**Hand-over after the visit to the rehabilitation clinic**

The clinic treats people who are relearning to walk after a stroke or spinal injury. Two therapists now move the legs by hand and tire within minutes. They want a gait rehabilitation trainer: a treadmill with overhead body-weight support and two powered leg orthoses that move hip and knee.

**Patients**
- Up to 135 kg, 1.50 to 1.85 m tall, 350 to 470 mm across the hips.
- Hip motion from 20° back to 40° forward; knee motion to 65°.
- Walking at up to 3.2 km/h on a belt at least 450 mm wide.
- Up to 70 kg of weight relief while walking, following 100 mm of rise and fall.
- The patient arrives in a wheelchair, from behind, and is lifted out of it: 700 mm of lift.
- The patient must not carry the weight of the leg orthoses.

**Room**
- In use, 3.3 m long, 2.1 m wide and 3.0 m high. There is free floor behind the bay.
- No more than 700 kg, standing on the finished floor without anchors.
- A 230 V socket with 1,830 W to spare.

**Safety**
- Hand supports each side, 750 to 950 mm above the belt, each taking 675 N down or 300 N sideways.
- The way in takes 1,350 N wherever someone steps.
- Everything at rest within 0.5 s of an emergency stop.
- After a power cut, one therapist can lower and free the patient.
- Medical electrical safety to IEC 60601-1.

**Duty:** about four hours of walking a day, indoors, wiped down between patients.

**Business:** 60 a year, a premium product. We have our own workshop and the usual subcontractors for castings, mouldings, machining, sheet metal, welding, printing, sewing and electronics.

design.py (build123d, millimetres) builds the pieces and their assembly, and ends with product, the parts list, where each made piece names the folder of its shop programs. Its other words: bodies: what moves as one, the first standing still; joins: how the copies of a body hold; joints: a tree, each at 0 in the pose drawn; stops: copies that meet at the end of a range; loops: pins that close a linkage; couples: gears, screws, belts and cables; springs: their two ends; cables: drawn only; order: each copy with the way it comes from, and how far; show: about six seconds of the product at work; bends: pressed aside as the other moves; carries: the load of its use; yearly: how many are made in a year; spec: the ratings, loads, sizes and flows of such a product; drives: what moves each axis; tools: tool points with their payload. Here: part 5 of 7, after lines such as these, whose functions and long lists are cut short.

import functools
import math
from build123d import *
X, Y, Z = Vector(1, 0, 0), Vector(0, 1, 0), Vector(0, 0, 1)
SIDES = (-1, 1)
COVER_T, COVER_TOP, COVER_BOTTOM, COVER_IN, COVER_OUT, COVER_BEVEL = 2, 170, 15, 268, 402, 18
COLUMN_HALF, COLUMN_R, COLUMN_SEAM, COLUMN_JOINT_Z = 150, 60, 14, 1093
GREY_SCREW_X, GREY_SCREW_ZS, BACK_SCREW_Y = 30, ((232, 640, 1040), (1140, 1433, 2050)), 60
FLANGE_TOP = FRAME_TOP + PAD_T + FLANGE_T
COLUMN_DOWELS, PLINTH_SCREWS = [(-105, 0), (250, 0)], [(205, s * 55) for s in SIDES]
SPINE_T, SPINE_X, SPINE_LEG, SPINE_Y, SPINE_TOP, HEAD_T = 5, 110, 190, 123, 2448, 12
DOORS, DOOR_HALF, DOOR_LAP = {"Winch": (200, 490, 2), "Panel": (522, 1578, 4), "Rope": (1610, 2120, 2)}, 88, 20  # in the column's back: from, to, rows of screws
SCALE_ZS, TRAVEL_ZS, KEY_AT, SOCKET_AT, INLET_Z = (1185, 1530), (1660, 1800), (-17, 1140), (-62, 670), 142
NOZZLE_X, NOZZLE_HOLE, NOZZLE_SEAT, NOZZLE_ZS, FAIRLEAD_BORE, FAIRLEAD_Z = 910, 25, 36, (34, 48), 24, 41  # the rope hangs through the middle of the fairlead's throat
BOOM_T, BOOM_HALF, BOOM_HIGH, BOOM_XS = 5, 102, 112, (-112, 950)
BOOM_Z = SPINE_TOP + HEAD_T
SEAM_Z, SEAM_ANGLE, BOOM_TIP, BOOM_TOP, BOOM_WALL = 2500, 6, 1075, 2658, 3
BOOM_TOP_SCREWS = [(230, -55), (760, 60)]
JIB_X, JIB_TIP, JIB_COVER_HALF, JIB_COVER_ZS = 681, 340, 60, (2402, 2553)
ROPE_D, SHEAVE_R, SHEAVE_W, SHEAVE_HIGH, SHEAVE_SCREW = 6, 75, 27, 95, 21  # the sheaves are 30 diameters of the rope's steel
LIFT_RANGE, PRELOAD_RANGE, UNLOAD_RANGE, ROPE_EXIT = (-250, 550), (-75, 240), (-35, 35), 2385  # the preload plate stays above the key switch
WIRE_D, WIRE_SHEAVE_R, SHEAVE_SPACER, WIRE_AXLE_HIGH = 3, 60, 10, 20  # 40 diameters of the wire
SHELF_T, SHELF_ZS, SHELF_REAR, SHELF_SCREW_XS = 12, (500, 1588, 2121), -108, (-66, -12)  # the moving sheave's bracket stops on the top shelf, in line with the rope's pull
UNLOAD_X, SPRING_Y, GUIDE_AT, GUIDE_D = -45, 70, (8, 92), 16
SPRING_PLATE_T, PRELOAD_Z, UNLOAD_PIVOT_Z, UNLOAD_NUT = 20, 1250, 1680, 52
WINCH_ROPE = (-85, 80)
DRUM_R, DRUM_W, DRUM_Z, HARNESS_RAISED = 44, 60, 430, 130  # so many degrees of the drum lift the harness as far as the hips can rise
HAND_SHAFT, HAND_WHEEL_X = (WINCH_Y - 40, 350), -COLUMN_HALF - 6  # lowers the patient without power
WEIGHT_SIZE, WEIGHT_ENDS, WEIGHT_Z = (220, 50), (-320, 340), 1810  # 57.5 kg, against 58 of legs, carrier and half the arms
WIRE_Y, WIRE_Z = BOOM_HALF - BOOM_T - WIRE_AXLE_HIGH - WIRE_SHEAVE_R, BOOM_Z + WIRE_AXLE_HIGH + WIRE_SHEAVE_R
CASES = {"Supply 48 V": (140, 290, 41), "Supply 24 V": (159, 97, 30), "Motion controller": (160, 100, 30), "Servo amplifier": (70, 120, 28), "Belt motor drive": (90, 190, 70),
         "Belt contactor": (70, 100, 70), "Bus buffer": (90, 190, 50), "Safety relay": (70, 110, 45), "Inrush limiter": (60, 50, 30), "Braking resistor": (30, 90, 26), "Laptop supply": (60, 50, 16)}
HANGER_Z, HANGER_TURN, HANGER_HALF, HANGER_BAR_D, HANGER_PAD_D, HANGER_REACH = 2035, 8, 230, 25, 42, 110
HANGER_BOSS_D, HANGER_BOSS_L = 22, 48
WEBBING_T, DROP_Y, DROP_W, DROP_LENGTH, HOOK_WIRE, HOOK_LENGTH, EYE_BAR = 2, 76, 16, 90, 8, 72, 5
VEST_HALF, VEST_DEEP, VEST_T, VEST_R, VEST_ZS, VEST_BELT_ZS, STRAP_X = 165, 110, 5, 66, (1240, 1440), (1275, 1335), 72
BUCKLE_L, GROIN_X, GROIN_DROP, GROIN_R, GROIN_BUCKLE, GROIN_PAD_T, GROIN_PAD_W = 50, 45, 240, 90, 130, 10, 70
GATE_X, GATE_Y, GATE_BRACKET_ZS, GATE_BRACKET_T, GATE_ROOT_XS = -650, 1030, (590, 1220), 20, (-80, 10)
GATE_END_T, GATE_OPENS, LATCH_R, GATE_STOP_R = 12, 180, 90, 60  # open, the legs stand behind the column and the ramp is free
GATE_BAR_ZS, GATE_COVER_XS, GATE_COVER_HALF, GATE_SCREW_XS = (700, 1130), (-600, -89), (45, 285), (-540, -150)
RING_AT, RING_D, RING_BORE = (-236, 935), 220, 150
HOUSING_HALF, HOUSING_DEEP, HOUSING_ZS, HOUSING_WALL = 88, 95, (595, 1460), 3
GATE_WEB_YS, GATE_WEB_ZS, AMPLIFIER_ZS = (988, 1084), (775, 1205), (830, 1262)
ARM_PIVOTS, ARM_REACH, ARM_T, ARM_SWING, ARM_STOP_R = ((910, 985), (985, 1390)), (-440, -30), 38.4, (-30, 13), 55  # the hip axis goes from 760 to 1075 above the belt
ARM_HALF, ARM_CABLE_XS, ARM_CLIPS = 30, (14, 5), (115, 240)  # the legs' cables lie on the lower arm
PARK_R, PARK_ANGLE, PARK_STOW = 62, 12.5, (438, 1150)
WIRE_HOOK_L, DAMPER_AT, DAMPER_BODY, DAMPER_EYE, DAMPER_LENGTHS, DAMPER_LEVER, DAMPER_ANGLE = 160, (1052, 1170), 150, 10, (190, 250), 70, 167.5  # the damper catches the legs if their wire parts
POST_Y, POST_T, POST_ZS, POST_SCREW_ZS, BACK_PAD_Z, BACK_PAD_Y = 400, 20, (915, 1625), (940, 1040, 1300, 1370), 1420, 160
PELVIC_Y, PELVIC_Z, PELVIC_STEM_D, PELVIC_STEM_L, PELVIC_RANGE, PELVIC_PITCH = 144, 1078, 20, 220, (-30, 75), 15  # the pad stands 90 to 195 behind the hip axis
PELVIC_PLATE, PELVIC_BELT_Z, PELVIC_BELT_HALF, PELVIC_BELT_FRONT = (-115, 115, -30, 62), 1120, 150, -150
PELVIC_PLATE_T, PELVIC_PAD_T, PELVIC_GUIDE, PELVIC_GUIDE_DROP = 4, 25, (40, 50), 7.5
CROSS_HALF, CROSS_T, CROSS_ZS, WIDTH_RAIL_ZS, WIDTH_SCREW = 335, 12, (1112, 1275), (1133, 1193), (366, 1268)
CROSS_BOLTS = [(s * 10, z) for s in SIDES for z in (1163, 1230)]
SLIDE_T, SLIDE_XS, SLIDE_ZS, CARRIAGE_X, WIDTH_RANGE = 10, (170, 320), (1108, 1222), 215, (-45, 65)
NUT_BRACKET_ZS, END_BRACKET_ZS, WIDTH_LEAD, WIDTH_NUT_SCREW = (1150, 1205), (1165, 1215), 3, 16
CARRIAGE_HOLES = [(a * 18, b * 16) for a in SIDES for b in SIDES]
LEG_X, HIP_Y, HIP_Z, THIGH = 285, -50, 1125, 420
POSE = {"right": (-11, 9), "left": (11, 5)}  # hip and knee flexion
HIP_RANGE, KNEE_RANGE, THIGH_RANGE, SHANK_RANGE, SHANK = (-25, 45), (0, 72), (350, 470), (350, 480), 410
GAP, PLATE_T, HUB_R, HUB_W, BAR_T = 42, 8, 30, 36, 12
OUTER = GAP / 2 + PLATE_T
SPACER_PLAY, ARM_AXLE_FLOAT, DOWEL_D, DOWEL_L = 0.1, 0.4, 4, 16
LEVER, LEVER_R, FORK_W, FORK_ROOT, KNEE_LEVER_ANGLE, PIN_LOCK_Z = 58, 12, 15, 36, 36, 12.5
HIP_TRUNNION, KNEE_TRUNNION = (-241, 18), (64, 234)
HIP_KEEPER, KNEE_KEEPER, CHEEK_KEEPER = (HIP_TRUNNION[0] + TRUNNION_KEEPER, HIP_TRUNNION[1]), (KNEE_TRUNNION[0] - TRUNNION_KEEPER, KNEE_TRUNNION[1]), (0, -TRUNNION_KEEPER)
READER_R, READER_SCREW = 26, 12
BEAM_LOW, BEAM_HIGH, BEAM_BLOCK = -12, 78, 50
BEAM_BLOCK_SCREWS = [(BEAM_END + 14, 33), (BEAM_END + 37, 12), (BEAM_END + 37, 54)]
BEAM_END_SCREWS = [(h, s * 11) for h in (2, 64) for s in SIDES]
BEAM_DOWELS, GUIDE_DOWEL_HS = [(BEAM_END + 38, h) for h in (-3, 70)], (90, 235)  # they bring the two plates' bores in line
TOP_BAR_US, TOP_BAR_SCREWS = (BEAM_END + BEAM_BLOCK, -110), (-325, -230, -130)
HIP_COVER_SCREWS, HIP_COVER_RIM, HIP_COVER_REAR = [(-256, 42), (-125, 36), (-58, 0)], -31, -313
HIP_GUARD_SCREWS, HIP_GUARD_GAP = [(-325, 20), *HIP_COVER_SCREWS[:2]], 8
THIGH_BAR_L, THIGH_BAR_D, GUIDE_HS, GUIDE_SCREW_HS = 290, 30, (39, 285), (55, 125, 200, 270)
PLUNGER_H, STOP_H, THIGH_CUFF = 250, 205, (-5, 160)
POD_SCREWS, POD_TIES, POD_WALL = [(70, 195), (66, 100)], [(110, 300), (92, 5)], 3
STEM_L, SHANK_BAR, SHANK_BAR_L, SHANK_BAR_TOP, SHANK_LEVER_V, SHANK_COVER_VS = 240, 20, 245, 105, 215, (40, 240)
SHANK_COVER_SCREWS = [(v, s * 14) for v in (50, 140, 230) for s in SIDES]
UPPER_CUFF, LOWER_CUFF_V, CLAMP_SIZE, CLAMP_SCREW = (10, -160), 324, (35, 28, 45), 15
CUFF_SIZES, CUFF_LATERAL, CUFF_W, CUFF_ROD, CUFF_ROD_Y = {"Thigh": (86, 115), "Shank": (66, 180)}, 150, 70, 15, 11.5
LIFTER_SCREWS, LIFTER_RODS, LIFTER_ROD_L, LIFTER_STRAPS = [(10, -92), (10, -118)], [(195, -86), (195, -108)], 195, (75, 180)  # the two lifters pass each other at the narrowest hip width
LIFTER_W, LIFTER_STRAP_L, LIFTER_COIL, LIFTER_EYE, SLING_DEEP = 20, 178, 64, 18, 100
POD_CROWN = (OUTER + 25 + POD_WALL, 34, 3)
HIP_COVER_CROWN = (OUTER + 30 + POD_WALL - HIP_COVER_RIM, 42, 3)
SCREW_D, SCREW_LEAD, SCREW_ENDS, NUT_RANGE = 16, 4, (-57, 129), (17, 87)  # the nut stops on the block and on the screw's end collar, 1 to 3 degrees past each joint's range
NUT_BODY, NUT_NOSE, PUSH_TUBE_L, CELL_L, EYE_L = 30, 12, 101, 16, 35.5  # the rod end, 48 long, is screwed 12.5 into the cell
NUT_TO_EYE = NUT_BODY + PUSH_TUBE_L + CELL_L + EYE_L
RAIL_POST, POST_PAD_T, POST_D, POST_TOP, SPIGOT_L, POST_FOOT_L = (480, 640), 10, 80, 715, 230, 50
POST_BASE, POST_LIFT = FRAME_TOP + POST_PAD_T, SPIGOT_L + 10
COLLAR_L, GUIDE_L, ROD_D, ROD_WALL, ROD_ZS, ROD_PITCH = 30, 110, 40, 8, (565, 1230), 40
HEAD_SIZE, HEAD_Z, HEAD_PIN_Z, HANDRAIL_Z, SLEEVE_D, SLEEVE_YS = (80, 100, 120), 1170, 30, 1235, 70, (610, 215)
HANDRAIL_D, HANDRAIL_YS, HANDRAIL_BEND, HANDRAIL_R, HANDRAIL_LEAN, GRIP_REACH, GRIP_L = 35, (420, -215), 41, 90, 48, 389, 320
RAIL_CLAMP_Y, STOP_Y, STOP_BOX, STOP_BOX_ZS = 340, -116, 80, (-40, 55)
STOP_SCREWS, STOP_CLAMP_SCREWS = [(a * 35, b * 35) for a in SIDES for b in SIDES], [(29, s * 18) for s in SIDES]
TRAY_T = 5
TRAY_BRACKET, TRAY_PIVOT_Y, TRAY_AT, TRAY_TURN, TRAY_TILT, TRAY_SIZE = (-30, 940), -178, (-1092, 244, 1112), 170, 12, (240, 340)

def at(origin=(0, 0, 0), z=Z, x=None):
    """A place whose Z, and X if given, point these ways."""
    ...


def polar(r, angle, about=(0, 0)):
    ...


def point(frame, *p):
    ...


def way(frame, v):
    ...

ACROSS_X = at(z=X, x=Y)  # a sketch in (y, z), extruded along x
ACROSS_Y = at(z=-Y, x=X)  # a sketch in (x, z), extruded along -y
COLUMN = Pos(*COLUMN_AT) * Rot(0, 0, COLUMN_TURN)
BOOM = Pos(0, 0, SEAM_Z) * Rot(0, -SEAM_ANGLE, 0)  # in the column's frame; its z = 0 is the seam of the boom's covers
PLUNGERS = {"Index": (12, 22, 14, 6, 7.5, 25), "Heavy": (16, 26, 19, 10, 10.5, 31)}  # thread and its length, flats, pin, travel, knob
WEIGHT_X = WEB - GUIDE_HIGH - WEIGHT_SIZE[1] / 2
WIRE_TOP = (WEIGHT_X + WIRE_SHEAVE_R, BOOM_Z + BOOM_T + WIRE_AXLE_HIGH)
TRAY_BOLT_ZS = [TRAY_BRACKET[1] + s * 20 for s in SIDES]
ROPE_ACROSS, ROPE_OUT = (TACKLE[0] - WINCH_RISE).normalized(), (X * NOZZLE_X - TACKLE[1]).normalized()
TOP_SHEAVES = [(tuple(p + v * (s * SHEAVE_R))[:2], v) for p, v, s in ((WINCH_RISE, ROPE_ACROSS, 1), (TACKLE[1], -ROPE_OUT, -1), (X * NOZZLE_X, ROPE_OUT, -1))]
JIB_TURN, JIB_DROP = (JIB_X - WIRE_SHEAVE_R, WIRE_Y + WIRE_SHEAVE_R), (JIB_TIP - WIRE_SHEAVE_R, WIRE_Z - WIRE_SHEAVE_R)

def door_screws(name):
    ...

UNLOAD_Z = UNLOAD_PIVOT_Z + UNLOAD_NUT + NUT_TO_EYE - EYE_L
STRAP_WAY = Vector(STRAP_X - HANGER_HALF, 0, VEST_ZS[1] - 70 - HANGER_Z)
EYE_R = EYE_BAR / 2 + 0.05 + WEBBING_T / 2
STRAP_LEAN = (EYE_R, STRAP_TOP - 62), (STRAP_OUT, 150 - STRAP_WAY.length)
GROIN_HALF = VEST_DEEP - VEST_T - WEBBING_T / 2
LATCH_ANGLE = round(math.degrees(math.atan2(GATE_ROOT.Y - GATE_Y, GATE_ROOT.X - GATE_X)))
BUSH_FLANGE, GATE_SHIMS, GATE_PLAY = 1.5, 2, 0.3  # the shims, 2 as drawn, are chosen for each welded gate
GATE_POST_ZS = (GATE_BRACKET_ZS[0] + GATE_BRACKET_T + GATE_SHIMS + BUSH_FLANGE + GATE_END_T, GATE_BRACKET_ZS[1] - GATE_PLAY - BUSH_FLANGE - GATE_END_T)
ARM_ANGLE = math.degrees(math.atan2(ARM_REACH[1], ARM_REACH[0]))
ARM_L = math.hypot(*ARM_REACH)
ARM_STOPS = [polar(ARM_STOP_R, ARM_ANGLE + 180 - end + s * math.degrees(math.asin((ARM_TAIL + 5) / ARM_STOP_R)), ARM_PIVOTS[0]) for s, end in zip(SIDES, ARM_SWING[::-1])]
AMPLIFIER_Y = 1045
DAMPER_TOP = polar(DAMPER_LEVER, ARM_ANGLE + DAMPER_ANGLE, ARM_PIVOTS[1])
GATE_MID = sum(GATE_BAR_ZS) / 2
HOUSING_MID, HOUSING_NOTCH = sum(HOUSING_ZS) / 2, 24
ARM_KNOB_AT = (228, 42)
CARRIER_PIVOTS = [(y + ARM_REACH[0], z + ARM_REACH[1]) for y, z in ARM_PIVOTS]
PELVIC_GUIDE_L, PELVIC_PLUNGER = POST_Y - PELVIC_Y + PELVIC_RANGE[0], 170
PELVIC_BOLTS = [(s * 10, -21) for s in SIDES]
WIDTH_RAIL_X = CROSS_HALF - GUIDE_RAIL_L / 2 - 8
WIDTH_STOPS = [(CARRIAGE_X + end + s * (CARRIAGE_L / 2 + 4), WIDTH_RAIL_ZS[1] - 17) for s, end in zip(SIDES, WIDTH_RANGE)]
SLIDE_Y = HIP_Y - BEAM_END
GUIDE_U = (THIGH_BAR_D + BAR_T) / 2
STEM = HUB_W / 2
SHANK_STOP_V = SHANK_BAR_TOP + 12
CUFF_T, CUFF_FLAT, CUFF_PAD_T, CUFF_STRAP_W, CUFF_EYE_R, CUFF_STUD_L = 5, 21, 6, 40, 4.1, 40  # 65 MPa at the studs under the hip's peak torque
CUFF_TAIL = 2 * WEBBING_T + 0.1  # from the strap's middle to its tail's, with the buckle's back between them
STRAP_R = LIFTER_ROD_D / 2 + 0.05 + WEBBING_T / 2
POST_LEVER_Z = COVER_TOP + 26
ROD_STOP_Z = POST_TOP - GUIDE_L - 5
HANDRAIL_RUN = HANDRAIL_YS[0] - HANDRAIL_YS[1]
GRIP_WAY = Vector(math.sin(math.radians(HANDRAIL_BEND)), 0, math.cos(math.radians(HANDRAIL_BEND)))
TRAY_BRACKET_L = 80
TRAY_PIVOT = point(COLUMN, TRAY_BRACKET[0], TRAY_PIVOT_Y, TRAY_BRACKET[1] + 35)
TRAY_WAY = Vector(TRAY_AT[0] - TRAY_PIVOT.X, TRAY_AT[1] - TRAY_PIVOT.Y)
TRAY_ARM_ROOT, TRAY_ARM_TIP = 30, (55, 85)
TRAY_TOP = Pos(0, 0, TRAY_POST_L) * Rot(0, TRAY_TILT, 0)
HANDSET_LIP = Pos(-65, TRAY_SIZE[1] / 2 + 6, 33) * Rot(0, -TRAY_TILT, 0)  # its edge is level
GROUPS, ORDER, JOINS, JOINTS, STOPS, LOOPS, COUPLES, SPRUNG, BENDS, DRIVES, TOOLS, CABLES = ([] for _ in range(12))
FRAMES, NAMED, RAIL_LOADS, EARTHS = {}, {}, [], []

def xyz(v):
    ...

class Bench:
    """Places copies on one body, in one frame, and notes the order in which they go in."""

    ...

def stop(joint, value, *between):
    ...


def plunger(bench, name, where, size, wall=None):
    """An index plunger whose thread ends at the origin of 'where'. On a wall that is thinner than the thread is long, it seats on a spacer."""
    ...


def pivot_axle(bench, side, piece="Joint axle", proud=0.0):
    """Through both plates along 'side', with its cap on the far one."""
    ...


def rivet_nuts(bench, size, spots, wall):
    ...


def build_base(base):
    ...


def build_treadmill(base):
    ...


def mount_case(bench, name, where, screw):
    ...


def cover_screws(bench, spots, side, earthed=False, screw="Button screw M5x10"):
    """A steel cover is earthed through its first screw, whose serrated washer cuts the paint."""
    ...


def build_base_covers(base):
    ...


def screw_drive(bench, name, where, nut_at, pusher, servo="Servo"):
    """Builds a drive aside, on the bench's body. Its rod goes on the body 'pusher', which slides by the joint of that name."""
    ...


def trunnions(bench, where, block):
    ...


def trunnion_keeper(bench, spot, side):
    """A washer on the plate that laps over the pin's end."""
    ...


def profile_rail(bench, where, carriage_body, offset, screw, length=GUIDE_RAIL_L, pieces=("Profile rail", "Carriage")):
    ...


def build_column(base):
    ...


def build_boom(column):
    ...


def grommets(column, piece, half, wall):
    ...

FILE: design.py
def build_column_covers(column):
    column.screw("Standoff M5x50", [(x, y, FLANGE_TOP) for x, y in PLINTH_SCREWS], Z)
    column.put("Plinth top", Pos(0, 0, COVER_TOP - COVER_T), [Z * 170, X * 200])
    for piece, zs in zip(("Lower column cover", "Upper column cover"), GREY_SCREW_ZS):
        for s in SIDES:
            column.screw("Standoff M5x25", [(GREY_SCREW_X, s * SPINE_Y, z) for z in zs], Y * s)
        column.put(piece, Location(), X, 130)
        for s in SIDES:
            cover_screws(column, [(GREY_SCREW_X, s * COLUMN_HALF, z) for z in zs], Y * s, s > 0)
    cover_screws(column, [(x, y, COVER_TOP) for x, y in PLINTH_SCREWS], Z, True)
    back = [(s * BACK_SCREW_Y, z + SHELF_T / 2) for s in SIDES for z in SHELF_ZS]
    column.screw("Standoff M5x40", [(SHELF_REAR, y, z) for y, z in back], -X)
    grommets(column, "Spine grommet", SPINE_Y, NAMED["spine"])
    cover = column.put("Back column cover", Location(), -X, 200)
    grommets(column, "Cover grommet", COLUMN_HALF, cover)
    cover_screws(column, [(-COLUMN_HALF, y, z) for y, z in back], -X, True)
    column.screw("Standoff M5x190", [(x, y, BOOM_Z + BOOM_T) for x, y in BOOM_TOP_SCREWS], Z)
    column.put("Boom top", BOOM, Z, 200)
    cover_screws(column, [(x, y, BOOM_TOP) for x, y in BOOM_TOP_SCREWS], Z)
    for body, y, z in (("preload", -110, PRELOAD_Z + SPRING_PLATE_T / 2), ("unloading", -113, sum(TRAVEL_ZS) / 2)):
        pointer = column.on(body, at((UNLOAD_X, y, z), -Y, Z))
        pointer.put("Standoff M5x40", Location(), Z, 60)
        pointer.screw("Cap screw M5x8", [(0, 0, 40)], Z)
    column.put("Key contact block", at((KEY_AT[0], -COLUMN_HALF, KEY_AT[1]), -Y), [Y * 85, -X * 200])
    column.screw("Key switch", [(KEY_AT[0], -COLUMN_HALF, KEY_AT[1])], -Y)
    column.screw("Cord socket", [(SOCKET_AT[0], -COLUMN_HALF, SOCKET_AT[1])], -Y)
    rear = column.on(None, at((-COLUMN_HALF, 0, 0), -X, -Y))  # the looms, key switch and socket are wired through the doors
    for name in DOORS:
        rivet_nuts(rear, "M5x10", door_screws(name), cover)
        rear.put(f"{name} door", Location(), Z, 60)
        cover_screws(rear, [(x, z, COVER_T) for x, z in door_screws(name)], Z, True, "Button screw M5x12")
    wheel = column.on("hand lowering", at((HAND_WHEEL_X, *HAND_SHAFT), -X, Y))
    wheel.put("Handwheel", Location(), Z, 40)
    wheel.screw("Set screw M4x8", [(11.5, 0, 8)], X)


def build_console(base):
    bracket = base.on(None, COLUMN * at((TRAY_BRACKET[0], -SPINE_Y, TRAY_BRACKET[1]), -Y, X))
    bracket.put("Tray bracket")
    bracket.screw("Cap screw M8x100", [(s * 15, z - TRAY_BRACKET[1], TRAY_BRACKET_L) for s, z in zip(SIDES, TRAY_BOLT_ZS)], Z)
    arm = base.on(None, at(TRAY_PIVOT, TRAY_WAY.cross(Z), TRAY_WAY))
    arm.put("Tray arm", Location(), Y)
    arm.screw("Cap screw M10x50", [(0, TRAY_ARM_ROOT, 0)], Y)
    post = base.on(None, Pos(*TRAY_AT[:2], TRAY_PIVOT.Z + TRAY_ARM_TIP[1]) * Rot(0, 0, TRAY_TURN))
    post.put("Tray post")
    arm.screw("Cap screw M8x45", [(TRAY_WAY.length, TRAY_ARM_TIP[0], 0)], -Y)
    top = post.on(None, TRAY_TOP)
    shelf_copy = top.put("Tray")
    top.screw("Countersunk screw M5x16", [(0, s * 12, TRAY_T) for s in SIDES], Z)
    top.put("Laptop", Pos(-4, 0, TRAY_T), rests=shelf_copy)
    handset = HANDSET_LIP * at((0, TRAY_T / 2, 0), Y, -X)
    top.put("Handset", handset, way(HANDSET_LIP, Z), 40, clamp=shelf_copy)
    FRAMES["tray"], FRAMES["handset"] = top.frame, top.frame * handset


def build_gate(base):
    hinge = base.on(None, Pos(GATE_X, GATE_Y))
    gate = base.aside("gate")
    post = gate.put("Gate post", Pos(GATE_X, GATE_Y))
    ends = [gate.put(piece, Pos(GATE_X, GATE_Y, z), Z * s, weld=post) for s, piece, z in ((-1, "Gate foot", GATE_POST_ZS[0] - GATE_END_T), (1, "Gate sector", GATE_POST_ZS[1]))]
    bars = [gate.put("Gate bar", Pos(0, GATE_Y, z) * ACROSS_X, X, weld=post) for z in GATE_BAR_ZS]
    plates = [gate.put("Gate plate", Pos(-OUTER, 0) * ACROSS_X, X, weld=bars)]
    webs = [gate.put("Gate web", Pos(0, y + PLATE_T, z) * ACROSS_Y, X, weld=plates[0]) for y in GATE_WEB_YS for z in GATE_WEB_ZS]
    plates.append(gate.put("Gate plate", Pos(GAP / 2, 0) * ACROSS_X, X, weld=webs))
    for s, end, z in zip(SIDES, ends, GATE_POST_ZS):
        gate.put("Pivot bush", at((GATE_X, GATE_Y, z + s * GATE_END_T), Z * s), Z * s, 30, press=end)
    for k in range(GATE_SHIMS):
        hinge.put("Gate shim", Pos(0, 0, GATE_BRACKET_ZS[0] + GATE_BRACKET_T + k), Z, 20)
    base.bring(gate, Y, 300)
    low, high = GATE_BRACKET_ZS[0], GATE_BRACKET_ZS[1] + GATE_BRACKET_T
    hinge.put("Gate pin", Pos(0, 0, low), Z, 700)
    for s, z in zip(SIDES, (low, high)):
        hinge.put("Axle cap", at((0, 0, z), Z * s), Z * s, 20)
        hinge.screw("Cap screw M8x16", [(0, 0, z + s * 4)], Z * s)
    limit = hinge.screw("Cap screw M10x30", [(*polar(GATE_STOP_R, LATCH_ANGLE), high)], Z)[0]
    latch, pulled = plunger(hinge, "gate latch", Pos(*polar(LATCH_R, LATCH_ANGLE), GATE_BRACKET_ZS[1]), "Heavy", GATE_BRACKET_T)
    # First the legs are raised and pinned with the parking pin; the turnbuckle then sets the weight down on its buffers
    hinge.on("gate").joint("gate", "hinge", "frame", Z, (0, GATE_OPENS), (0, 0, low), after={**pulled, "left post": POST_LIFT, "pelvic lift": PARK_ANGLE}, holds_by=[latch, ends[1]])
    for value in (0, GATE_OPENS):
        stop("gate", value, ends[1], limit)

    gate = base.on("gate")
    for s in SIDES:
        for z in AMPLIFIER_ZS:
            FRAMES["amplifier", s, z] = mount_case(gate, "Servo amplifier", at((s * OUTER, AMPLIFIER_Y, z), X * s, Y * s), "Cap screw M5x10")
    dowels = [gate.put("Dowel 10x60", Pos(-30, y, z) * ACROSS_X, X, 70, press=plates) for y, z in ARM_STOPS]

    reach = Vector(0, *DAMPER_TOP) - Vector(0, *DAMPER_AT)
    damper = gate.aside("fall damper", at((0, *DAMPER_AT), reach, X))
    piston = damper.on("fall damper rod", Pos(0, 0, reach.length))
    damper.step([damper.place("Fall damper"), piston.place("Fall damper rod")], Z, 280)
    for s in SIDES:
        damper.on("gate").put("Damper spacer", at((s * GAP / 2, 0, 0), X * -s), X * s, 20)
    gate.bring(damper, reach, 280)
    gate.put("Dowel 10x60", Pos(-30, *DAMPER_AT) * ACROSS_X, X, 70, press=plates)
    damper.joint(damper.body, "hinge", "gate", X, (-3, 3))
    piston.joint(piston.body, "slide", damper.body, Z, [v - reach.length for v in DAMPER_LENGTHS])
    LOOPS.append({"between": [piston.body, "upper arm"], "at": xyz((0, *DAMPER_TOP)), "axis": [1, 0, 0]})

    def arm(piece, body, pivot, side):
        link = base.aside(body, at((0, *pivot), X, (0, *ARM_REACH)))
        copy = link.put(piece)
        for x in (0, ARM_L):
            for s in SIDES:
                link.put("Pivot bush", at((x, 0, s * ARM_T / 2), Z * s), Z * s, 20, press=copy)
        base.bring(link, side, 200)
        pivot_axle(gate.on(None, Pos(0, *pivot)), X, "Arm axle", ARM_AXLE_FLOAT)
        return link, copy

    upper, upper_copy = arm("Upper arm", "upper arm", ARM_PIVOTS[1], (0, *polar(1, ARM_ANGLE + DAMPER_ANGLE + 90)))
    base.on("upper arm").put("Dowel 10x35", Pos(-17.5, *DAMPER_TOP) * ACROSS_X, X, 60, press=upper_copy)
    for s, piece, y, standoff in ((-1, "Front housing", GATE_WEB_YS[0], "Standoff M5x50"), (1, "Rear housing", GATE_WEB_YS[1] + PLATE_T, "Standoff M5x30")):
        gate.screw(standoff, [(0, y, z) for z in GATE_WEB_ZS], Y * s)
        gate.put(piece, at((0, GATE_Y, HOUSING_MID), Y * s, X * -s), Y * s, 560)
        cover_screws(gate, [(0, GATE_Y + s * HOUSING_DEEP, z) for z in GATE_WEB_ZS], Y * s)
    lower, lower_copy = arm("Lower arm", "lower arm", ARM_PIVOTS[0], (0, *ARM_REACH))
    for s in SIDES:
        base.on("lower arm", lower.frame).put("Arm knob", at((*ARM_KNOB_AT, s * ARM_T / 2), Z * s), Z * s, 20, glue=lower_copy)
    for x in ARM_CLIPS:
        base.on("lower arm", lower.frame).put("Cable clip", at((x, -ARM_HALF, 0), -Y, X), -Y, 20, glue=lower_copy)
    shortest = {f"{side} {link} length": low - drawn for side in POSE for link, low, drawn in (("thigh", THIGH_RANGE[0], THIGH), ("shank", SHANK_RANGE[0], SHANK))}
    forward = {f"{side} hip": 25 - hip for side, (hip, _) in POSE.items()}  # the low stop is for the shortest legs in mid step; their lifter straps are taken in at the adjusters, which aren't listed as joints
    lower.joint("pelvic lift", "hinge", "gate", -Z, ARM_SWING, after={**shortest, **forward, "winch": -HARNESS_RAISED}, holds_by="load")  # balanced by the counterweight, and moved by the patient
    upper.joint("upper arm", "hinge", "gate", -Z, ARM_SWING)
    for end, dowel in zip(ARM_SWING[::-1], dowels):
        stop("pelvic lift", end, lower_copy, dowel)
    for s, plate in zip(SIDES, plates):
        side = gate.on(None, at((s * OUTER, *ARM_PIVOTS[0]), X * s, Y))
        side.put("Joint ring", Pos(0, 0, 42), glue=side.put("Pivot boss", glue=plate))  # on foam tape, to be prised off for the axle
        face = GATE_Y + s * GATE_COVER_HALF[0]
        spots = [(x, z) for x in GATE_SCREW_XS for z in GATE_BAR_ZS]
        gate.screw("Standoff M5x23", [(x, GATE_Y + s * 20, z) for x, z in spots], Y * s)
        cover = gate.put("Front gate cover" if s < 0 else "Rear gate cover", at((0, face, GATE_MID), X, Z * s), Y * s)
        cover_screws(gate, [(x, face, z) for x, z in spots], Y * s)
        gate.put("Gate ring", at((RING_AT[0], face, RING_AT[1]), Y * s), Y * s, glue=cover)


def cuff(bench, kind, where, out):
    """A rod clamp on the outer face at the origin of 'where', its bent rod, and the cuff. Both clamps let the cuff slide to fit the patient; these slides aren't listed as joints"""
    half = CUFF_SIZES[kind][0]
    t = CLAMP_SIZE[1]

    def clamp(owner, fastener):
        owner.put("Rod clamp", Location(), Y, 40)
        owner.screw(fastener, [(0, t, s * CLAMP_SCREW) for s in SIDES], Y)

    def lever(owner, turn_to):
        owner.put("Clamping lever", at((0, CUFF_ROD_Y + CUFF_ROD / 2 + 16, 0), Y, turn_to), Y, 20)

    mount = bench.on(None, where * at(z=Y * -out, x=X))
    clamp(mount, "Cap screw M5x35")
    base, back = where.position, -half - CUFF_ROD_Y
    bench.put(f"{kind} cuff rod", at((back, base.Y, base.Z + out * CUFF_ROD_Y), Y * out, X), -X, 200)
    lever(mount, -X)
    shell = bench.aside(None, at((-half, base.Y, -out * CUFF_LATERAL), Y, Z))
    copy = shell.put(f"{kind} cuff")
    holder = shell.on(None, Rot(0, 0, 180))
    for s in SIDES:
        shell.put("Cuff stud", at((0, CUFF_T, s * CLAMP_SCREW), Y), Y, 45, press=copy)
    clamp(holder, "Cuff nut")
    shell.put(f"{kind} cuff pad", Pos(0, CUFF_T), Y, glue=copy)
    clasp = shell.put("Strap buckle", at((8, 2 * half - 1 + CUFF_TAIL + WEBBING_T / 2, 0), Y, Z), Y, 20)
    shell.put(f"{kind} cuff strap", Location(), "threaded", tie=copy, clamp=clasp)
    bench.bring(shell, Z * -out, 70)
    holder.steps = bench.steps
    lever(holder, -Z)
    return copy


def hub(bench, piece, on, out):
    """A link with the bearings, spacers and encoder ring of its joint."""
    copy = bench.put(piece)
    inner = {}
    for s in SIDES:
        inner[s], _ = bench.bearing("6004", at((0, 0, s * (HUB_W / 2 - 12)), Z * s), Z * s, on, bench.body, copy)
        if s < 0:
            bench.on(on).put("Bearing spacer", Pos(0, 0, 12 - HUB_W / 2), Z, 40)
    bench.put("Encoder ring", at((0, 0, out * HUB_W / 2), Z * out), Z * out, 20, glue=copy)
    for s in SIDES:
        bench.on(on).put("Side spacer", at((0, 0, s * HUB_W / 2), Z * s), Z * s, 20, glue=inner[s])  # captive while the hub goes into its fork
    return copy


def reader(bench, angle, out):
    head = bench.on(None, Rot(0, 0, angle) * at((READER_R, 0, out * OUTER), Z * out, X))
    head.put("Encoder reader", Location(), Z, 20)
    head.screw("Cap screw M3x10", [(0, s * READER_SCREW, 4) for s in SIDES], Z)
    return head.frame


def side_plate(bench, piece, s, trunnion):
    plate = bench.aside()
    copy = plate.put(piece, Pos(0, 0, GAP / 2 if s > 0 else -OUTER))
    plate.put("Trunnion bush", at((*trunnion, s * GAP / 2), Z * -s), Z * -s, 20, press=copy)
    bench.bring(plate, Z * s, 60)
    return copy


def leg_drive(bench, name, trunnion, lever, link, hand, side):
    """A screw drive from the trunnion on the bench's body to the eye on the link's lever."""
    eye = point(bench.frame.inverse() * link.frame, *polar(LEVER, lever))
    reach = eye - Vector(*trunnion)
    where = at((*trunnion, 0), reach, Z * hand)
    swing = bench.on(f"{name} drive")
    drive, push, motor = screw_drive(swing, name, where, reach.length - NUT_TO_EYE, f"{name} rod")
    end = push.aside(None, Pos(0, 0, NUT_TO_EYE - EYE_L))
    end.put("Rod eye")
    end.put("Jam nut", Location(), -Z, 20)
    push.bring(end, Z, 20)
    drive.joint(drive.body, "hinge", bench.body, X, (-25, 25))
    push.joint(push.body, "slide", drive.body, Z, [n + NUT_TO_EYE - reach.length for n in NUT_RANGE])
    bench.bring(drive, side, 120)
    LOOPS.append({"between": [push.body, link.body], "at": xyz(point(bench.frame, *eye)), "axis": [1, 0, 0]})
    FRAMES[name, "drive"], FRAMES[name, "rod"] = drive.frame, push.frame
    return where, motor


def eye_pin(bench, link, copy, angle, out):
    """The dowel through a lever's fork and its rod eye, locked by a set screw."""
    lever = Bench(link.body, link.frame * Rot(0, 0, angle), bench.steps)
    lever.put("Dowel 10x35", Pos(LEVER, 0, -17.5), Z * out, 60, press=copy)
    lever.screw("Set screw M4x6", [(LEVER + 11, 0, PIN_LOCK_Z)], X)


def build_foot_lifter(shank, side, out):
    shank.put("Lifter arm", Pos(0, 0, STEM if out < 0 else -STEM - PLATE_T), Z * -out, 30)
    inner = shank.on(None, at((0, 0, -out * (STEM + PLATE_T)), Z * -out, X))
    flip = lambda spots, z: [(u, -out * v, z) for u, v in spots]
    inner.screw("Cap screw M6x20", flip(LIFTER_SCREWS, 0), Z)
    rods = [inner.put("Lifter rod", Pos(*spot)) for spot in flip(LIFTER_RODS, 0)]
    inner.screw("Button screw M8x20", flip(LIFTER_RODS, -PLATE_T), -Z)
    foot, springs = Bench(f"{side} foot", at(point(shank.frame, *LIFTER_RODS[1], 0), -X, -Y), []), []
    for z in LIFTER_STRAPS:
        hung = foot.on(None, Pos(0, 0, -out * (STEM + PLATE_T + z)))
        springs.append(hung.put("Lifter spring", Pos(STRAP_R - EYE_R, -LIFTER_STRAP_L), X))
        adjuster = hung.put("Strap adjuster", at((STRAP_R + WEBBING_T / 2, -LIFTER_STRAP_L / 2, 0), X, -Z), X, 20)
        hung.put("Lifter strap", Location(), "threaded", clamp=[adjuster, springs[-1]])
        for s in SIDES:
            hung.on(shank.body).put("Strap stop", at((0, 0, s * (LIFTER_W / 2 + 0.1)), Z * s), Z * s, 10, clamp=rods[1])
    sole = foot.on(None, at((STRAP_R - EYE_R, -LIFTER_STRAP_L - LIFTER_COIL - 2 * LIFTER_EYE - SLING_DEEP, -out * (STEM + PLATE_T + sum(LIFTER_STRAPS) / 2)), X, -Z))
    sling = sole.put("Toe sling", Location(), "threaded", clamp=springs)
    instep = sole.put("Toe strap", Pos(0, SLING_DEEP - 12) * Rot(0, 0, 180), Z, 40, sew=sling)
    BENDS.extend([piece, ground] for piece in (sling, instep) for ground in (NAMED["deck"], NAMED["belt"]))
    shank.bring(foot, Z * -out, 240)
    foot.joint(f"{side} ankle", "hinge", shank.body, Z, slack=True)
    shank.put("Lifter end", Pos(0, 0, -out * (STEM + PLATE_T + LIFTER_ROD_L) - PLATE_T * (out > 0)), Z * -out, 20)
    inner.screw("Button screw M8x20", flip(LIFTER_RODS, LIFTER_ROD_L + PLATE_T), Z)

def build_leg(pelvis, s):
    side, out = ("right", 1) if s < 0 else ("left", -1)
    hip, knee = POSE[side]
    beam = pelvis.aside(f"{side} hip beam", at((s * LEG_X, HIP_Y, HIP_Z), -X, -Y))
    thigh = beam.aside(f"{side} thigh", Rot(0, 0, hip))
    lower = thigh.aside(f"{side} lower thigh", Pos(0, -THIGH))
    shank = lower.aside(f"{side} shank", Rot(0, 0, -knee))

    head = hub(shank, "Shank head", lower.body, out)
    bar_u = SHANK_BAR / 2 + 0.2 - STEM
    slider = shank.on(f"{side} lower shank")
    bar = slider.put("Shank bar", at((bar_u, 0, 0), -Y, X), -X, 40)
    limit = slider.screw("Cap screw M5x10", [(bar_u - SHANK_BAR / 2, -SHANK_STOP_V, 0)], -X)[0]
    cover = shank.put("Shank cover", at((-STEM, 0, 0), -X, -Y), -X, 30)
    shank.screw("Cap screw M4x12", [(-STEM - 6, -v, z) for v, z in SHANK_COVER_SCREWS], -X)
    lever = shank.put("Clamping lever", at((bar_u - SHANK_BAR / 2 - 16, -SHANK_LEVER_V, 0), -X, Z * out), -X, 20)
    span = [v - SHANK for v in SHANK_RANGE]
    slider.joint(f"{side} shank length", "slide", shank.body, -Y, span, (bar_u, -STEM_L, 0), holds_by=[lever, bar])
    for value in span:
        stop(f"{side} shank length", value, limit, cover)

    def plate_screws(owner, k, piece, spots):
        owner.screw(piece, [(u, h, k * OUTER) for u, h in spots], Z * k)

    def dowels(owner, k, spots, seat_in):
        for u, h in spots:
            owner.put(f"Dowel {DOWEL_D}x{DOWEL_L}", at((u, h, k * (OUTER - DOWEL_L)), Z * k), Z * k, 25, press=seat_in)

    guide_screws = [(k * GUIDE_U, h) for k in SIDES for h in GUIDE_SCREW_HS]
    guides = {k: lower.put("Thigh guide", at((k * THIGH_BAR_D / 2, 0, 0), X * k, Y), X * k) for k in SIDES}
    for k in SIDES:
        side_plate(lower, "Thigh plate", k, KNEE_TRUNNION)
        for n, guide in guides.items():
            dowels(lower, k, [(n * GUIDE_U, h) for h in GUIDE_DOWEL_HS], guide)
        plate_screws(lower, k, "Cap screw M5x20", guide_screws)
    lower.bring(shank, -Y, 100)
    pivot_axle(lower, Z * out)
    FRAMES[f"{side} knee", "reader"] = reader(lower, 90, out)
    where, motor = leg_drive(lower, f"{side} knee", KNEE_TRUNNION, KNEE_LEVER_ANGLE, shank, -1, [Y * 14, X * 120])
    trunnions(lower.on(f"{side} knee drive"), where, NAMED[f"{side} knee", "block"])
    for k in SIDES:
        trunnion_keeper(lower, (*KNEE_KEEPER, k * OUTER), Z * k)
    eye_pin(lower, shank, head, KNEE_LEVER_ANGLE, out)
    shank.joint(f"{side} knee", "hinge", lower.body, -Z, [v - knee for v in KNEE_RANGE])
    DRIVES.append({"joint": f"{side} knee", "by": motor, "rated": 75, "peak": 80, "speed": 330, "brake": False})  # 1740 N on 43.9 at least, 333 mm/s on 58 at most; the amplifier limits the peak

    block = beam.put("Beam block")
    beam.put("Hip top bar", at((0, BEAM_HIGH - BAR_T, 0), Y, X), Y)
    for k in SIDES:
        side_plate(beam, "Hip plate", k, HIP_TRUNNION)
        dowels(beam, k, BEAM_DOWELS, block)
        plate_screws(beam, k, "Cap screw M8x20", BEAM_BLOCK_SCREWS)
        plate_screws(beam, k, "Cap screw M5x20", [(u, BEAM_HIGH - BAR_T / 2) for u in TOP_BAR_SCREWS])
    where, motor = leg_drive(beam, f"{side} hip", HIP_TRUNNION, 90, thigh, 1, [-Y * 140])
    trunnions(beam.on(f"{side} hip drive"), where, NAMED[f"{side} hip", "block"])
    for k in SIDES:
        trunnion_keeper(beam, (*HIP_KEEPER, k * OUTER), Z * k)
    bar = hub(thigh, "Thigh bar", beam.body, out)
    beam.bring(thigh, X, 120)
    pivot_axle(beam, Z * out)
    FRAMES[f"{side} hip", "reader"] = reader(beam, 180, out)
    eye_pin(beam, thigh, bar, 90, out)
    thigh.joint(f"{side} hip", "hinge", beam.body, Z, [v - hip for v in HIP_RANGE])
    DRIVES.append({"joint": f"{side} hip", "by": motor, "rated": 79, "peak": 100, "speed": 160, "brake": False})  # 1740 N on 45.4 at least

    beam.bring(lower, way(Rot(0, 0, hip), -Y), 200)
    lower.steps = shank.steps = slider.steps = beam.steps
    limit = lower.screw("Cap screw M6x20", [(0, STOP_H, out * OUTER)], Z * out)[0]
    pin, pulled = plunger(lower, f"{side} thigh pin", at((-THIGH_BAR_D / 2, PLUNGER_H, 0), -X, Y), "Index", BAR_T)
    span = [v - THIGH for v in THIGH_RANGE]
    lower.joint(f"{side} thigh length", "slide", thigh.body, -Y, span, (0, PLUNGER_H, 0), after=pulled, holds_by=[pin, bar])
    for value in span:
        stop(f"{side} thigh length", value, limit, bar)

    for k in SIDES:
        plate_screws(lower, k, "Standoff M5x25", POD_SCREWS)
    for k, piece in zip(SIDES, ("Left pod shell", "Right pod shell")):
        shell = lower.put(piece, Rot(0, 180 * (k < 0), 0), Z * k)
        if k < 0:
            for u, h in POD_TIES:
                lower.put("Pod tie", Pos(u, h), Z, 120)
        cover_screws(lower, [(u, h, k * POD_CROWN[0]) for u, h in POD_SCREWS + POD_TIES], Z * k)
        if k == out:
            lower.put("Joint ring", at((0, 0, k * POD_CROWN[0]), Z * k), Z * k, 20, glue=shell)
    plate_screws(beam, out, "Standoff M5x30", HIP_COVER_SCREWS)
    top = out * (HIP_COVER_RIM + HIP_COVER_CROWN[0])
    shell = beam.put(f"{side.capitalize()} hip cover", Rot(0, 180 * (out < 0), 0) * Pos(0, 0, HIP_COVER_RIM), Z * out, 120)
    cover_screws(beam, [(u, h, top) for u, h in HIP_COVER_SCREWS], Z * out)
    beam.put("Joint ring", at((0, 0, top - 0.04 * out), Z * out), Z * out, 20, glue=shell)  # the formed crown lies a little low
    plate_screws(beam, -out, f"Standoff M5x{HIP_GUARD_GAP}", HIP_GUARD_SCREWS)
    beam.put(f"{side.capitalize()} hip guard", Location(), Z * -out, 80)
    beam.screw("Button screw M5x8", [(u, h, -out * (OUTER + HIP_GUARD_GAP + COVER_T)) for u, h in HIP_GUARD_SCREWS], Z * -out)
    inner = beam.on(None, at((0, 0, -out * (OUTER + 4)), Z * -out))
    disc = inner.put("Hip disc", Location(), Z, 40)
    inner.screw("Cap screw M8x20", [(0, 0, 8)], Z)
    inner.put("Hip pad", Pos(0, 0, 27), Z, 40, glue=disc)

    cuff(lower, "Thigh", Pos(*THIGH_CUFF, out * OUTER), out)
    cuff(shank, "Shank", Pos(*UPPER_CUFF, out * STEM), out)
    low_cuff = cuff(slider, "Shank", Pos(bar_u, -LOWER_CUFF_V, out * SHANK_BAR / 2), out)
    TOOLS.append({"on": low_cuff, "at": xyz(point(shank.frame, 0, -LOWER_CUFF_V, -out * CUFF_LATERAL)), "payload_kg": 8})  # a patient's shank and foot
    build_foot_lifter(shank, side, out)

    world = Bench(beam.body, Location(), beam.steps)
    world.put("Slide plate", at((0, SLIDE_Y + SLIDE_T * (s > 0), 0), Y * -s, X * s), Y, 30)
    world.screw("Cap screw M8x25", [(s * LEG_X + x, SLIDE_Y + SLIDE_T, HIP_Z + h) for h, x in BEAM_END_SCREWS], Y)
    pelvis.bring(beam, -Y, 100)
    pelvis.on(beam.body).screw("Cap screw M5x16", [(s * CARRIAGE_X + x, SLIDE_Y, z + y) for x, y in CARRIAGE_HOLES for z in WIDTH_RAIL_ZS], -Y)
    FRAMES.update({beam.body: beam.frame, lower.body: lower.frame})


def build_pelvis(base):
    pelvis = base.aside("pelvis")
    pelvis.put("Back post", Pos(0, POST_Y + POST_T) * ACROSS_Y)
    for s in SIDES:
        NAMED["carrier", s] = pelvis.put("Carrier plate", Pos(GAP / 2 if s > 0 else -OUTER, 0) * ACROSS_X, X * s, 30)
        pelvis.screw("Cap screw M8x20", [(s * OUTER, POST_Y + POST_T / 2, z) for z in POST_SCREW_ZS], X * s)
    eye = pelvis.put("Eye bolt", Pos(0, POST_Y + POST_T / 2, POST_ZS[1]), Z, 30)
    pelvis.put("Wire hook", Pos(0, POST_Y + POST_T / 2, POST_ZS[1] + 32), [-Z * 12, -Y * 30], linked=eye)
    stowed = pelvis.on("parking pin", at((-OUTER, *PARK_STOW), -X, Z))
    stop("parking pin", 0, stowed.put("Parking pin", Location(), Z, 80), NAMED["carrier", -1])
    stowed.joint("parking pin", "slide", "pelvis", Z, (0, 70), comes_out=True)  # its balls, which keep it in until its button is pressed, aren't drawn
    face = POST_Y - CROSS_T
    pelvis.put("Cross plate", Pos(0, POST_Y) * ACROSS_Y, -Y, 30)
    pelvis.screw("Cap screw M8x30", [(x, face, z) for x, z in CROSS_BOLTS], -Y)
    forward = at((0, POST_Y, PELVIC_Z), -Y, X)
    guide = pelvis.put("Pelvic stem guide", forward, -Y, 30)
    pelvis.screw("Cap screw M8x35", [(x, POST_Y + POST_T, PELVIC_Z + y) for x, y in PELVIC_BOLTS], Y)
    base.bring(pelvis, -Y, 150)
    pelvis = base.on("pelvis")
    for pivot in CARRIER_PIVOTS:
        pivot_axle(pelvis.on(None, Pos(0, *pivot)), X, "Arm axle", ARM_AXLE_FLOAT)
    pelvis.joint("pelvis", "hinge", "lower arm", X, ARM_SWING, (0, *CARRIER_PIVOTS[0]))
    LOOPS.append({"between": ["upper arm", "pelvis"], "at": [0, *CARRIER_PIVOTS[1]], "axis": [1, 0, 0]})
    COUPLES.append({"follows": "counterweight", "drive": "pelvis", "ratio": -round(math.radians(-ARM_REACH[0]), 2), "cable": True})

    names = {-1: "right", 1: "left"}
    for s, side in names.items():
        for z in WIDTH_RAIL_ZS:
            _, carriage = profile_rail(pelvis, at((s * WIDTH_RAIL_X, face, z), -Y, X), f"{side} hip beam", s * (CARRIAGE_X - WIDTH_RAIL_X), "Cap screw M5x20")
        for value, (x, z) in zip(WIDTH_RANGE, WIDTH_STOPS):
            stop(f"{side} width", value, carriage, pelvis.put("Standoff M5x18", at((s * x, face, z), -Y, Z), -Y, 20))
        pelvis.on(f"{side} hip beam").joint(f"{side} width", "slide", "pelvis", X * s, WIDTH_RANGE, (s * CARRIAGE_X, face, WIDTH_RAIL_ZS[1]))
        build_leg(pelvis, s)

    y, z = WIDTH_SCREW
    spindle = pelvis.aside("width screw")
    screw = spindle.place("Twin lead screw", at((0, y, z), X, Y))
    seats = {s: at((s * (SLIDE_XS[0] - PLATE_T), y, z), X * -s, Y) for s in SIDES}
    nuts = {s: spindle.on(f"{side} hip beam").place("Lead nut", seats[s]) for s, side in names.items()}
    spindle.step([screw, *nuts.values()], Z, 50)
    for s, side in names.items():
        slide = spindle.on(f"{side} hip beam")
        slide.put("Nut bracket", Pos(SLIDE_XS[0] - PLATE_T if s > 0 else -SLIDE_XS[0], 0) * ACROSS_X, X * s, 240)
        slide.on(None, seats[s]).screw("Cap screw M4x12", [(0, k * WIDTH_NUT_SCREW, 5) for k in SIDES], Z)
        COUPLES.append({"follows": f"{side} width", "drive": "hip width", "ratio": WIDTH_LEAD / 360, "between": [nuts[s], screw], "unit": True})
    pelvis.bring(spindle, Z, 160)
    for s, side in names.items():
        pelvis.on(f"{side} hip beam").screw("Cap screw M5x16", [(s * (SLIDE_XS[0] - PLATE_T), SLIDE_Y + SLIDE_T / 2, h) for h in NUT_BRACKET_ZS], X * -s)
        end = pelvis.aside()
        bracket = end.put("Screw bracket", Pos(CROSS_HALF if s > 0 else -CROSS_HALF - PLATE_T, 0) * ACROSS_X)
        end.put("Small bush", at((s * CROSS_HALF, y, z), X * -s), X * -s, 20, press=bracket)
        pelvis.bring(end, X * s, 60)
        pelvis.screw("Cap screw M6x20", [(s * (CROSS_HALF + PLATE_T), POST_Y - CROSS_T / 2, h) for h in END_BRACKET_ZS], X * s)
    wheel = pelvis.on("width screw", at((-CROSS_HALF - PLATE_T - 1, y, z), -X, Y))
    wheel.put("Handwheel", Location(), Z, 40)
    wheel.screw("Set screw M4x8", [(11.5, 0, 8)], X)
    wheel.joint("hip width", "hinge", "pelvis", Z, [v * 360 / WIDTH_LEAD for v in WIDTH_RANGE], holds_by=[nuts[-1], screw])

    pad = pelvis.aside(None, at((0, BACK_PAD_Y, BACK_PAD_Z), -Y, X))
    pad.put("Back pad stem", Pos(0, 0, BACK_PAD_Y - POST_Y))
    plate = pad.put("Back pad plate")
    pad.screw("Cap screw M8x20", [(0, 0, 4)], Z)
    pad.put("Back pad", Pos(0, 0, 4), glue=plate)
    pelvis.bring(pad, -Y, 100)
    pelvis.put("Knob washer", at((0, POST_Y + POST_T, BACK_PAD_Z), Y), Y, 20)
    pelvis.screw("Star knob", [(0, POST_Y + POST_T + 2, BACK_PAD_Z)], Y)

    pad = pelvis.aside("pelvic pad", at((0, PELVIC_Y, PELVIC_Z), -Y, X))  # pad and belt hold the pelvis on the hip axis, and take the hip drives' reaction
    stem = pad.put("Pelvic stem")
    plate = pad.put("Pelvic plate")
    pad.screw("Cap screw M8x20", [(0, 0, PELVIC_PLATE_T)], Z)
    pad.put("Pelvic pad", Pos(0, 0, PELVIC_PLATE_T), glue=plate)
    waist = Bench(pad.body, Pos(0, 0, PELVIC_BELT_Z), pad.steps)
    clasp = waist.put("Harness buckle", at((-BUCKLE_L / 2, PELVIC_BELT_FRONT - EYE_R, 0), Y, Z), -Y, 30)
    waist.put("Pelvic belt", Location(), "threaded", glue=plate, clamp=clasp)  # it passes behind the plate, which carries it; the glue only keeps it there
    pelvis.bring(pad, -Y, 220)
    pin, pulled = plunger(pelvis, "pelvic pad pin", forward * at((0, PLUNGERS["Index"][1] - PELVIC_GUIDE[1] / 2 - PELVIC_GUIDE_DROP, PELVIC_PLUNGER), -Y), "Index")
    pad.joint("pelvic pad depth", "slide", "pelvis", Z, (PELVIC_RANGE[0], PELVIC_STEM_L + PELVIC_RANGE[0]), (0, 0, -100), after={**pulled, "gate": GATE_OPENS}, comes_out=True, holds_by=[pin, stem])
    stop("pelvic pad depth", PELVIC_RANGE[0], plate, guide)


def build_handrail(base, s):
    side = "right" if s < 0 else "left"
    post = base.aside("frame" if s < 0 else "left post", Pos(s * RAIL_POST[0], RAIL_POST[1]))
    inner = post.aside(f"{side} handrail")
    rod_copy = inner.put("Post rod")
    guide = inner.on(post.body).put("Post guide", Pos(0, 0, POST_TOP), -Z, 200)
    limit = inner.screw("Cap screw M6x6", [(0, ROD_D / 2, ROD_STOP_Z)], Y)[0]
    forward = lambda y: at((0, y - RAIL_POST[1], HANDRAIL_Z), -Y, X)
    elbow = inner.aside()
    head = elbow.put("Rail head", Pos(0, 0, HEAD_Z))
    sleeve_copy = elbow.put("Rail sleeve", forward(SLEEVE_YS[0]), -Y, weld=head)  # a 5 fillet all round
    inner.bring(elbow, Z, 100)
    inner.put("Dowel 10x80", at((-HEAD_SIZE[0] / 2, 0, HEAD_Z + HEAD_PIN_Z), X), X, 90, press=[head, rod_copy])
    inner.put("Head cap", Pos(0, 0, HEAD_Z + HEAD_SIZE[2]), glue=head)
    inner.put("Rail bush", forward(RAIL_CLAMP_Y + 20), -Y, 150, glue=sleeve_copy)
    inner.put("Sleeve collar", forward(SLEEVE_YS[1]), -Y, 40, glue=sleeve_copy)
    arm = inner.aside()
    rail = arm.on(None, forward(HANDRAIL_YS[0]) * Rot(0, 0, 90 + s * HANDRAIL_LEAN))
    bent = rail.put("Handrail")
    tip = rail.on(None, at(Z * HANDRAIL_RUN + GRIP_WAY * GRIP_REACH, GRIP_WAY))
    RAIL_LOADS.append({"on": bent, "newtons": 675, "way": [0, 0, -1], "at": xyz(point(tip.frame, 0, 0, -GRIP_L / 2))})  # half the heaviest patient
    RAIL_LOADS.append({**RAIL_LOADS[-1], "newtons": 300, "way": [-s, 0, 0]})  # a stumble
    tip.put("Grip", Pos(0, 0, -GRIP_L), Z, GRIP_L + 10, glue=bent)
    tip.put("Grip cap", Location(), Z, 30, glue=bent)
    if s < 0:
        box = arm.on(None, Pos(0, STOP_Y - RAIL_POST[1], HANDRAIL_Z))
        box.put("Stop box", Location(), Y, 600, clamp=bent)
        box.screw("Cap screw M6x50", [(x, y, STOP_BOX_ZS[0]) for x, y in STOP_CLAMP_SCREWS], -Z)
        lid = box.on(None, Pos(0, 0, STOP_BOX_ZS[1]))
        pair = [lid.place("Stop switch"), lid.on("stop button").place("Stop mushroom")]
        lid.step(pair, Z, 50)
        lid.screw("Cap screw M4x16", [(x, y, 9) for x, y in STOP_SCREWS], Z)
        lid.on("stop button").joint("stop button", "slide", inner.body, -Z, (0, 6), holds_by=pair[::-1])
        FRAMES["stop box"] = box.frame
    inner.bring(arm, -Y, 320)
    # The lever's plain shank passes both walls of the rail, and its thread holds in the bush beyond; the reach isn't listed as a joint
    inner.put("Locking lever", at((0, RAIL_CLAMP_Y - RAIL_POST[1], HANDRAIL_Z - SLEEVE_D / 2), -Z, Y), -Z, 70)
    tube_copy = post.put("Rail post")
    post.put("Post foot", Pos(0, 0, COVER_TOP + 0.5), -Z, 140, glue=tube_copy)
    post.bring(inner, Z, 200)
    JOINS.append([guide, tube_copy, "glue"])
    across = post.on(f"{side} rail pin", at((-s * POST_D / 2, 0, POST_TOP + COLLAR_L / 2), X * -s, Z))
    pin, pulled = across.put("Rail pin", Location(), Z, 100), {across.body: POST_D + 10}
    across.joint(across.body, "slide", post.body, Z, (0, pulled[across.body]), comes_out=True)  # its balls aren't drawn
    stop(across.body, 0, pin, guide)
    down = POST_TOP + COLLAR_L - HEAD_Z
    inner.joint(f"{side} rail height", "slide", post.body, Z, (down, 0), (0, 0, POST_TOP), after=pulled, holds_by=[pin, rod_copy])
    stop(f"{side} rail height", 0, limit, guide)
    stop(f"{side} rail height", down, head, guide)
    base.bring(post, [Z * POST_LIFT, -Y * 900], 0)
    post.steps = base.steps
    lever = post.put("Clamping lever", at((0, POST_D / 2 - 2.5 + 16, POST_LEVER_Z), Y, Z), Y, 20)
    if s > 0:  # the left post is lifted off its spigot to let the gate swing and a wheelchair in
        post.joint("left post", "slide", "frame", Z, (0, POST_LIFT), (0, 0, POST_BASE), comes_out=True, holds_by=[lever, NAMED["spigot", s]])


def build_hanger(base):
    nozzle = point(COLUMN, NOZZLE_X, 0)
    hanger = base.aside("hanger", Pos(nozzle.X, nozzle.Y) * Rot(0, 0, HANGER_TURN))
    top = hanger.on(None, Pos(0, 0, HANGER_Z))
    beam = NAMED["hanger"] = top.put("Hanger beam", ACROSS_X)
    top.put("Hanger boss", Pos(0, 0, -HANGER_BOSS_L / 2), Z, 60, weld=beam)
    top.put("Rope terminal", at((0, 0, HANGER_BOSS_L / 2)), Z, 75)
    top.put("Stop nut", at((0, 0, -HANGER_BOSS_L / 2), -Z), -Z, 50)
    vest = hanger.put("Vest", Location(), -Z)
    for z in VEST_BELT_ZS:
        clasp = hanger.put("Harness buckle", at((-BUCKLE_L / 2, -VEST_DEEP - WEBBING_T / 2 - EYE_R, z), Y, Z), -Y, 30)
        hanger.put("Vest belt", Pos(0, 0, z), "threaded", sew=vest, clamp=clasp)
    (x0, y0), (x1, y1) = STRAP_LEAN
    for s in SIDES:
        bar = top.put("Hanger bar", Pos(s * HANGER_HALF, 0) * ACROSS_Y, Y, 200, weld=beam)
        top.put("Hanger plug", at((s * (HANGER_HALF + 20), 0, 0), X * s, Y), X * s, 20, press=beam)
        crotch = hanger.on(None, at((s * GROIN_X, 0, VEST_ZS[0] - GROIN_DROP), X, Y))
        clasp = crotch.put("Harness buckle", at((-GROIN_HALF - EYE_R, GROIN_BUCKLE, 0), X, -Z), X, 30)
        crotch.put("Groin tab", Location(), "threaded", sew=vest, clamp=clasp)
        strap = crotch.put("Groin strap", Location(), "threaded", sew=vest, clamp=clasp)
        crotch.put("Groin pad", Pos(0, WEBBING_T), Z * s, 80, glue=strap)
        for k in SIDES:
            up = Vector(-s * STRAP_WAY.X, 0, -STRAP_WAY.Z)
            chain = top.on(None, at((s * HANGER_HALF, k * DROP_Y, 0), Y * k, up.cross(Y * k)))
            pad = top.put("Hanger pad", at((s * HANGER_HALF, 0, 0), Y * k), Y * k, 110, glue=bar)
            top.put("Bar plug", at((s * HANGER_HALF, k * HANGER_REACH, 0), Y * k), Y * k, 20, press=bar)
            hook = chain.put("Snap hook", Pos(0, -DROP_LENGTH), Z, 60)
            chain.put("Drop loop", Location(), "tied", glue=pad)  # sewn shut round the bar, which carries it; the glue only keeps it from walking off
            flat = chain.on(None, at(z=-X, x=Z))
            lean = Vector(y0 - y1, x1 - x0).normalized()
            grip = flat.put("Strap buckle", at(Vector(x0 + x1, y0 + y1) / 2 + lean * (WEBBING_T / 2), lean, Z), X, 20)
            flat.put("Suspension strap", Location(), "threaded", sew=vest, clamp=[grip, hook])
    base.bring(hanger, [Z * 170, -Y * 600], 0)
    JOINTS.append({"name": "lift", "type": "cord", "on": "frame", "moves": "hanger", "at": [*xyz(nozzle)[:2], ROPE_EXIT], "axis": [0, 0, -1], "range": list(LIFT_RANGE)})
    COUPLES.append({"follows": "lift", "drive": "winch", "ratio": round(math.radians(DRUM_R), 5), "drum": NAMED["drum"]})  # the unloading sheave adds twice its own stroke
    TOOLS.append({"on": beam, "at": [*xyz(nozzle)[:2], HANGER_Z], "payload_kg": 135})
    FRAMES["hanger"] = top.frame


def build():
    base = Bench("frame")
    build_base(base)
    build_treadmill(base)
    build_base_covers(base)
    column = build_column(base)
    build_boom(column)
    build_column_covers(column)
    build_gate(base)
    build_pelvis(base)
    for s in SIDES:
        build_handrail(base, s)
    build_console(base)
    build_hanger(base)


build()

# ---------------------------------------------------------------- Ropes and cables

def cable(d, finish, *runs):
    """Each run is a body, a frame, and (point, direction) pairs in that frame."""
    CABLES.append({"d": d, "finish": finish, "through": [[body, xyz(point(frame, *p)), xyz(way(frame, Vector(v).normalized()))] for body, frame, *spots in runs for p, v in spots]})


def over(centre, r, start, end):
    """A quarter turn round a sheave: the rope arrives along 'start' and leaves along 'end'."""
    centre, middle = Vector(centre), (start - end).normalized()
    return (centre - end * r, start), (centre + middle * r, start + end), (centre + start * r, end)


def reeve():
    """The patient hangs on a black nylon-coated 7 x 19 steel rope, 5 thick and 6 over its coat, 14 kN; the counterweight on a stainless one, 3 thick, 4.7 kN. Both are renewed every 500 hours of walking."""
    high, low = BOOM_Z + BOOM_T + SHEAVE_HIGH, UNLOAD_Z + SPRING_PLATE_T + SHEAVE_HIGH
    first, root, tip = [(x, y, high) for (x, y), _ in TOP_SHEAVES]
    cable(ROPE_D, "black",
          ("frame", COLUMN, ((*WINCH_ROPE, DRUM_Z), Z), *over(first, SHEAVE_R, Z, ROPE_ACROSS), *over(first, SHEAVE_R, ROPE_ACROSS, -Z)[1:]),
          ("unloading", COLUMN, *over((UNLOAD_X, 0, low), SHEAVE_R, -Z, Y), *over((UNLOAD_X, 0, low), SHEAVE_R, Y, Z)[1:]),
          ("frame", COLUMN, *over(root, SHEAVE_R, Z, ROPE_OUT), *over(tip, SHEAVE_R, ROPE_OUT, -Z), ((NOZZLE_X, 0, ROPE_EXIT), -Z)),
          ("hanger", FRAMES["hanger"], ((0, 0, HANGER_BOSS_L / 2 + 10), -Z)))
    cable(WIRE_D, "stainless steel",
          ("counterweight", COLUMN, ((WEIGHT_X, WIRE_Y, WEIGHT_Z + WEIGHT_ENDS[1] + 36), Z)),
          ("frame", COLUMN, *over((WIRE_TOP[0], WIRE_Y, WIRE_TOP[1]), WIRE_SHEAVE_R, Z, X), *over((*JIB_TURN, WIRE_Z), WIRE_SHEAVE_R, X, Y), *over((JIB_X, *JIB_DROP), WIRE_SHEAVE_R, Y, -Z), ((JIB_X, JIB_TIP, JIB_COVER_ZS[0] - 26), -Z)),
          ("pelvis", Location(), ((0, POST_Y + POST_T / 2, POST_ZS[1] + 32 + WIRE_HOOK_L), -Z)))


def route(d, finish, *runs):
    """Each run is a body, a frame, and corners in that frame; the cable rounds them at four diameters. The ties that hold it under the covers aren't drawn"""
    spots = [(body, point(frame, *p)) for body, frame, *corners in runs for p in corners]
    legs = [b - a for (_, a), (_, b) in zip(spots, spots[1:])]
    through = [(*spots[0], legs[0])]
    for k, ((body, p), a, b) in enumerate(zip(spots[1:], legs, legs[1:])):
        cut = min(max(4 * d * math.tan(math.radians(a.get_angle(b) / 2)), 2 * d), a.length * (0.49 if k else 0.95), b.length * (0.49 if k < len(legs) - 2 else 0.95))
        through += [(body, p - a.normalized() * cut, a), (body, p + b.normalized() * cut, b)]
    cable(d, finish, *[(body, Location(), (p, v)) for body, p, v in [*through, (*spots[-1], legs[-1])]])


def terminal(name, k, drop, out=0):
    """Terminal k of a unit, and the corner beyond it, in the unit's frame: 0 to 5 on the lower strip, 6 to 11 on the upper."""
    _, h, deep = CASES[name]
    x, s = 8 * (k % 6) - 20, SIDES[k // 6]
    return (x, s * (h / 2 - 7), deep - 6), (x, s * (h / 2 - 7 + drop), deep - 6 + out)


def backward(run):
    return (*run[:2], *run[:1:-1])
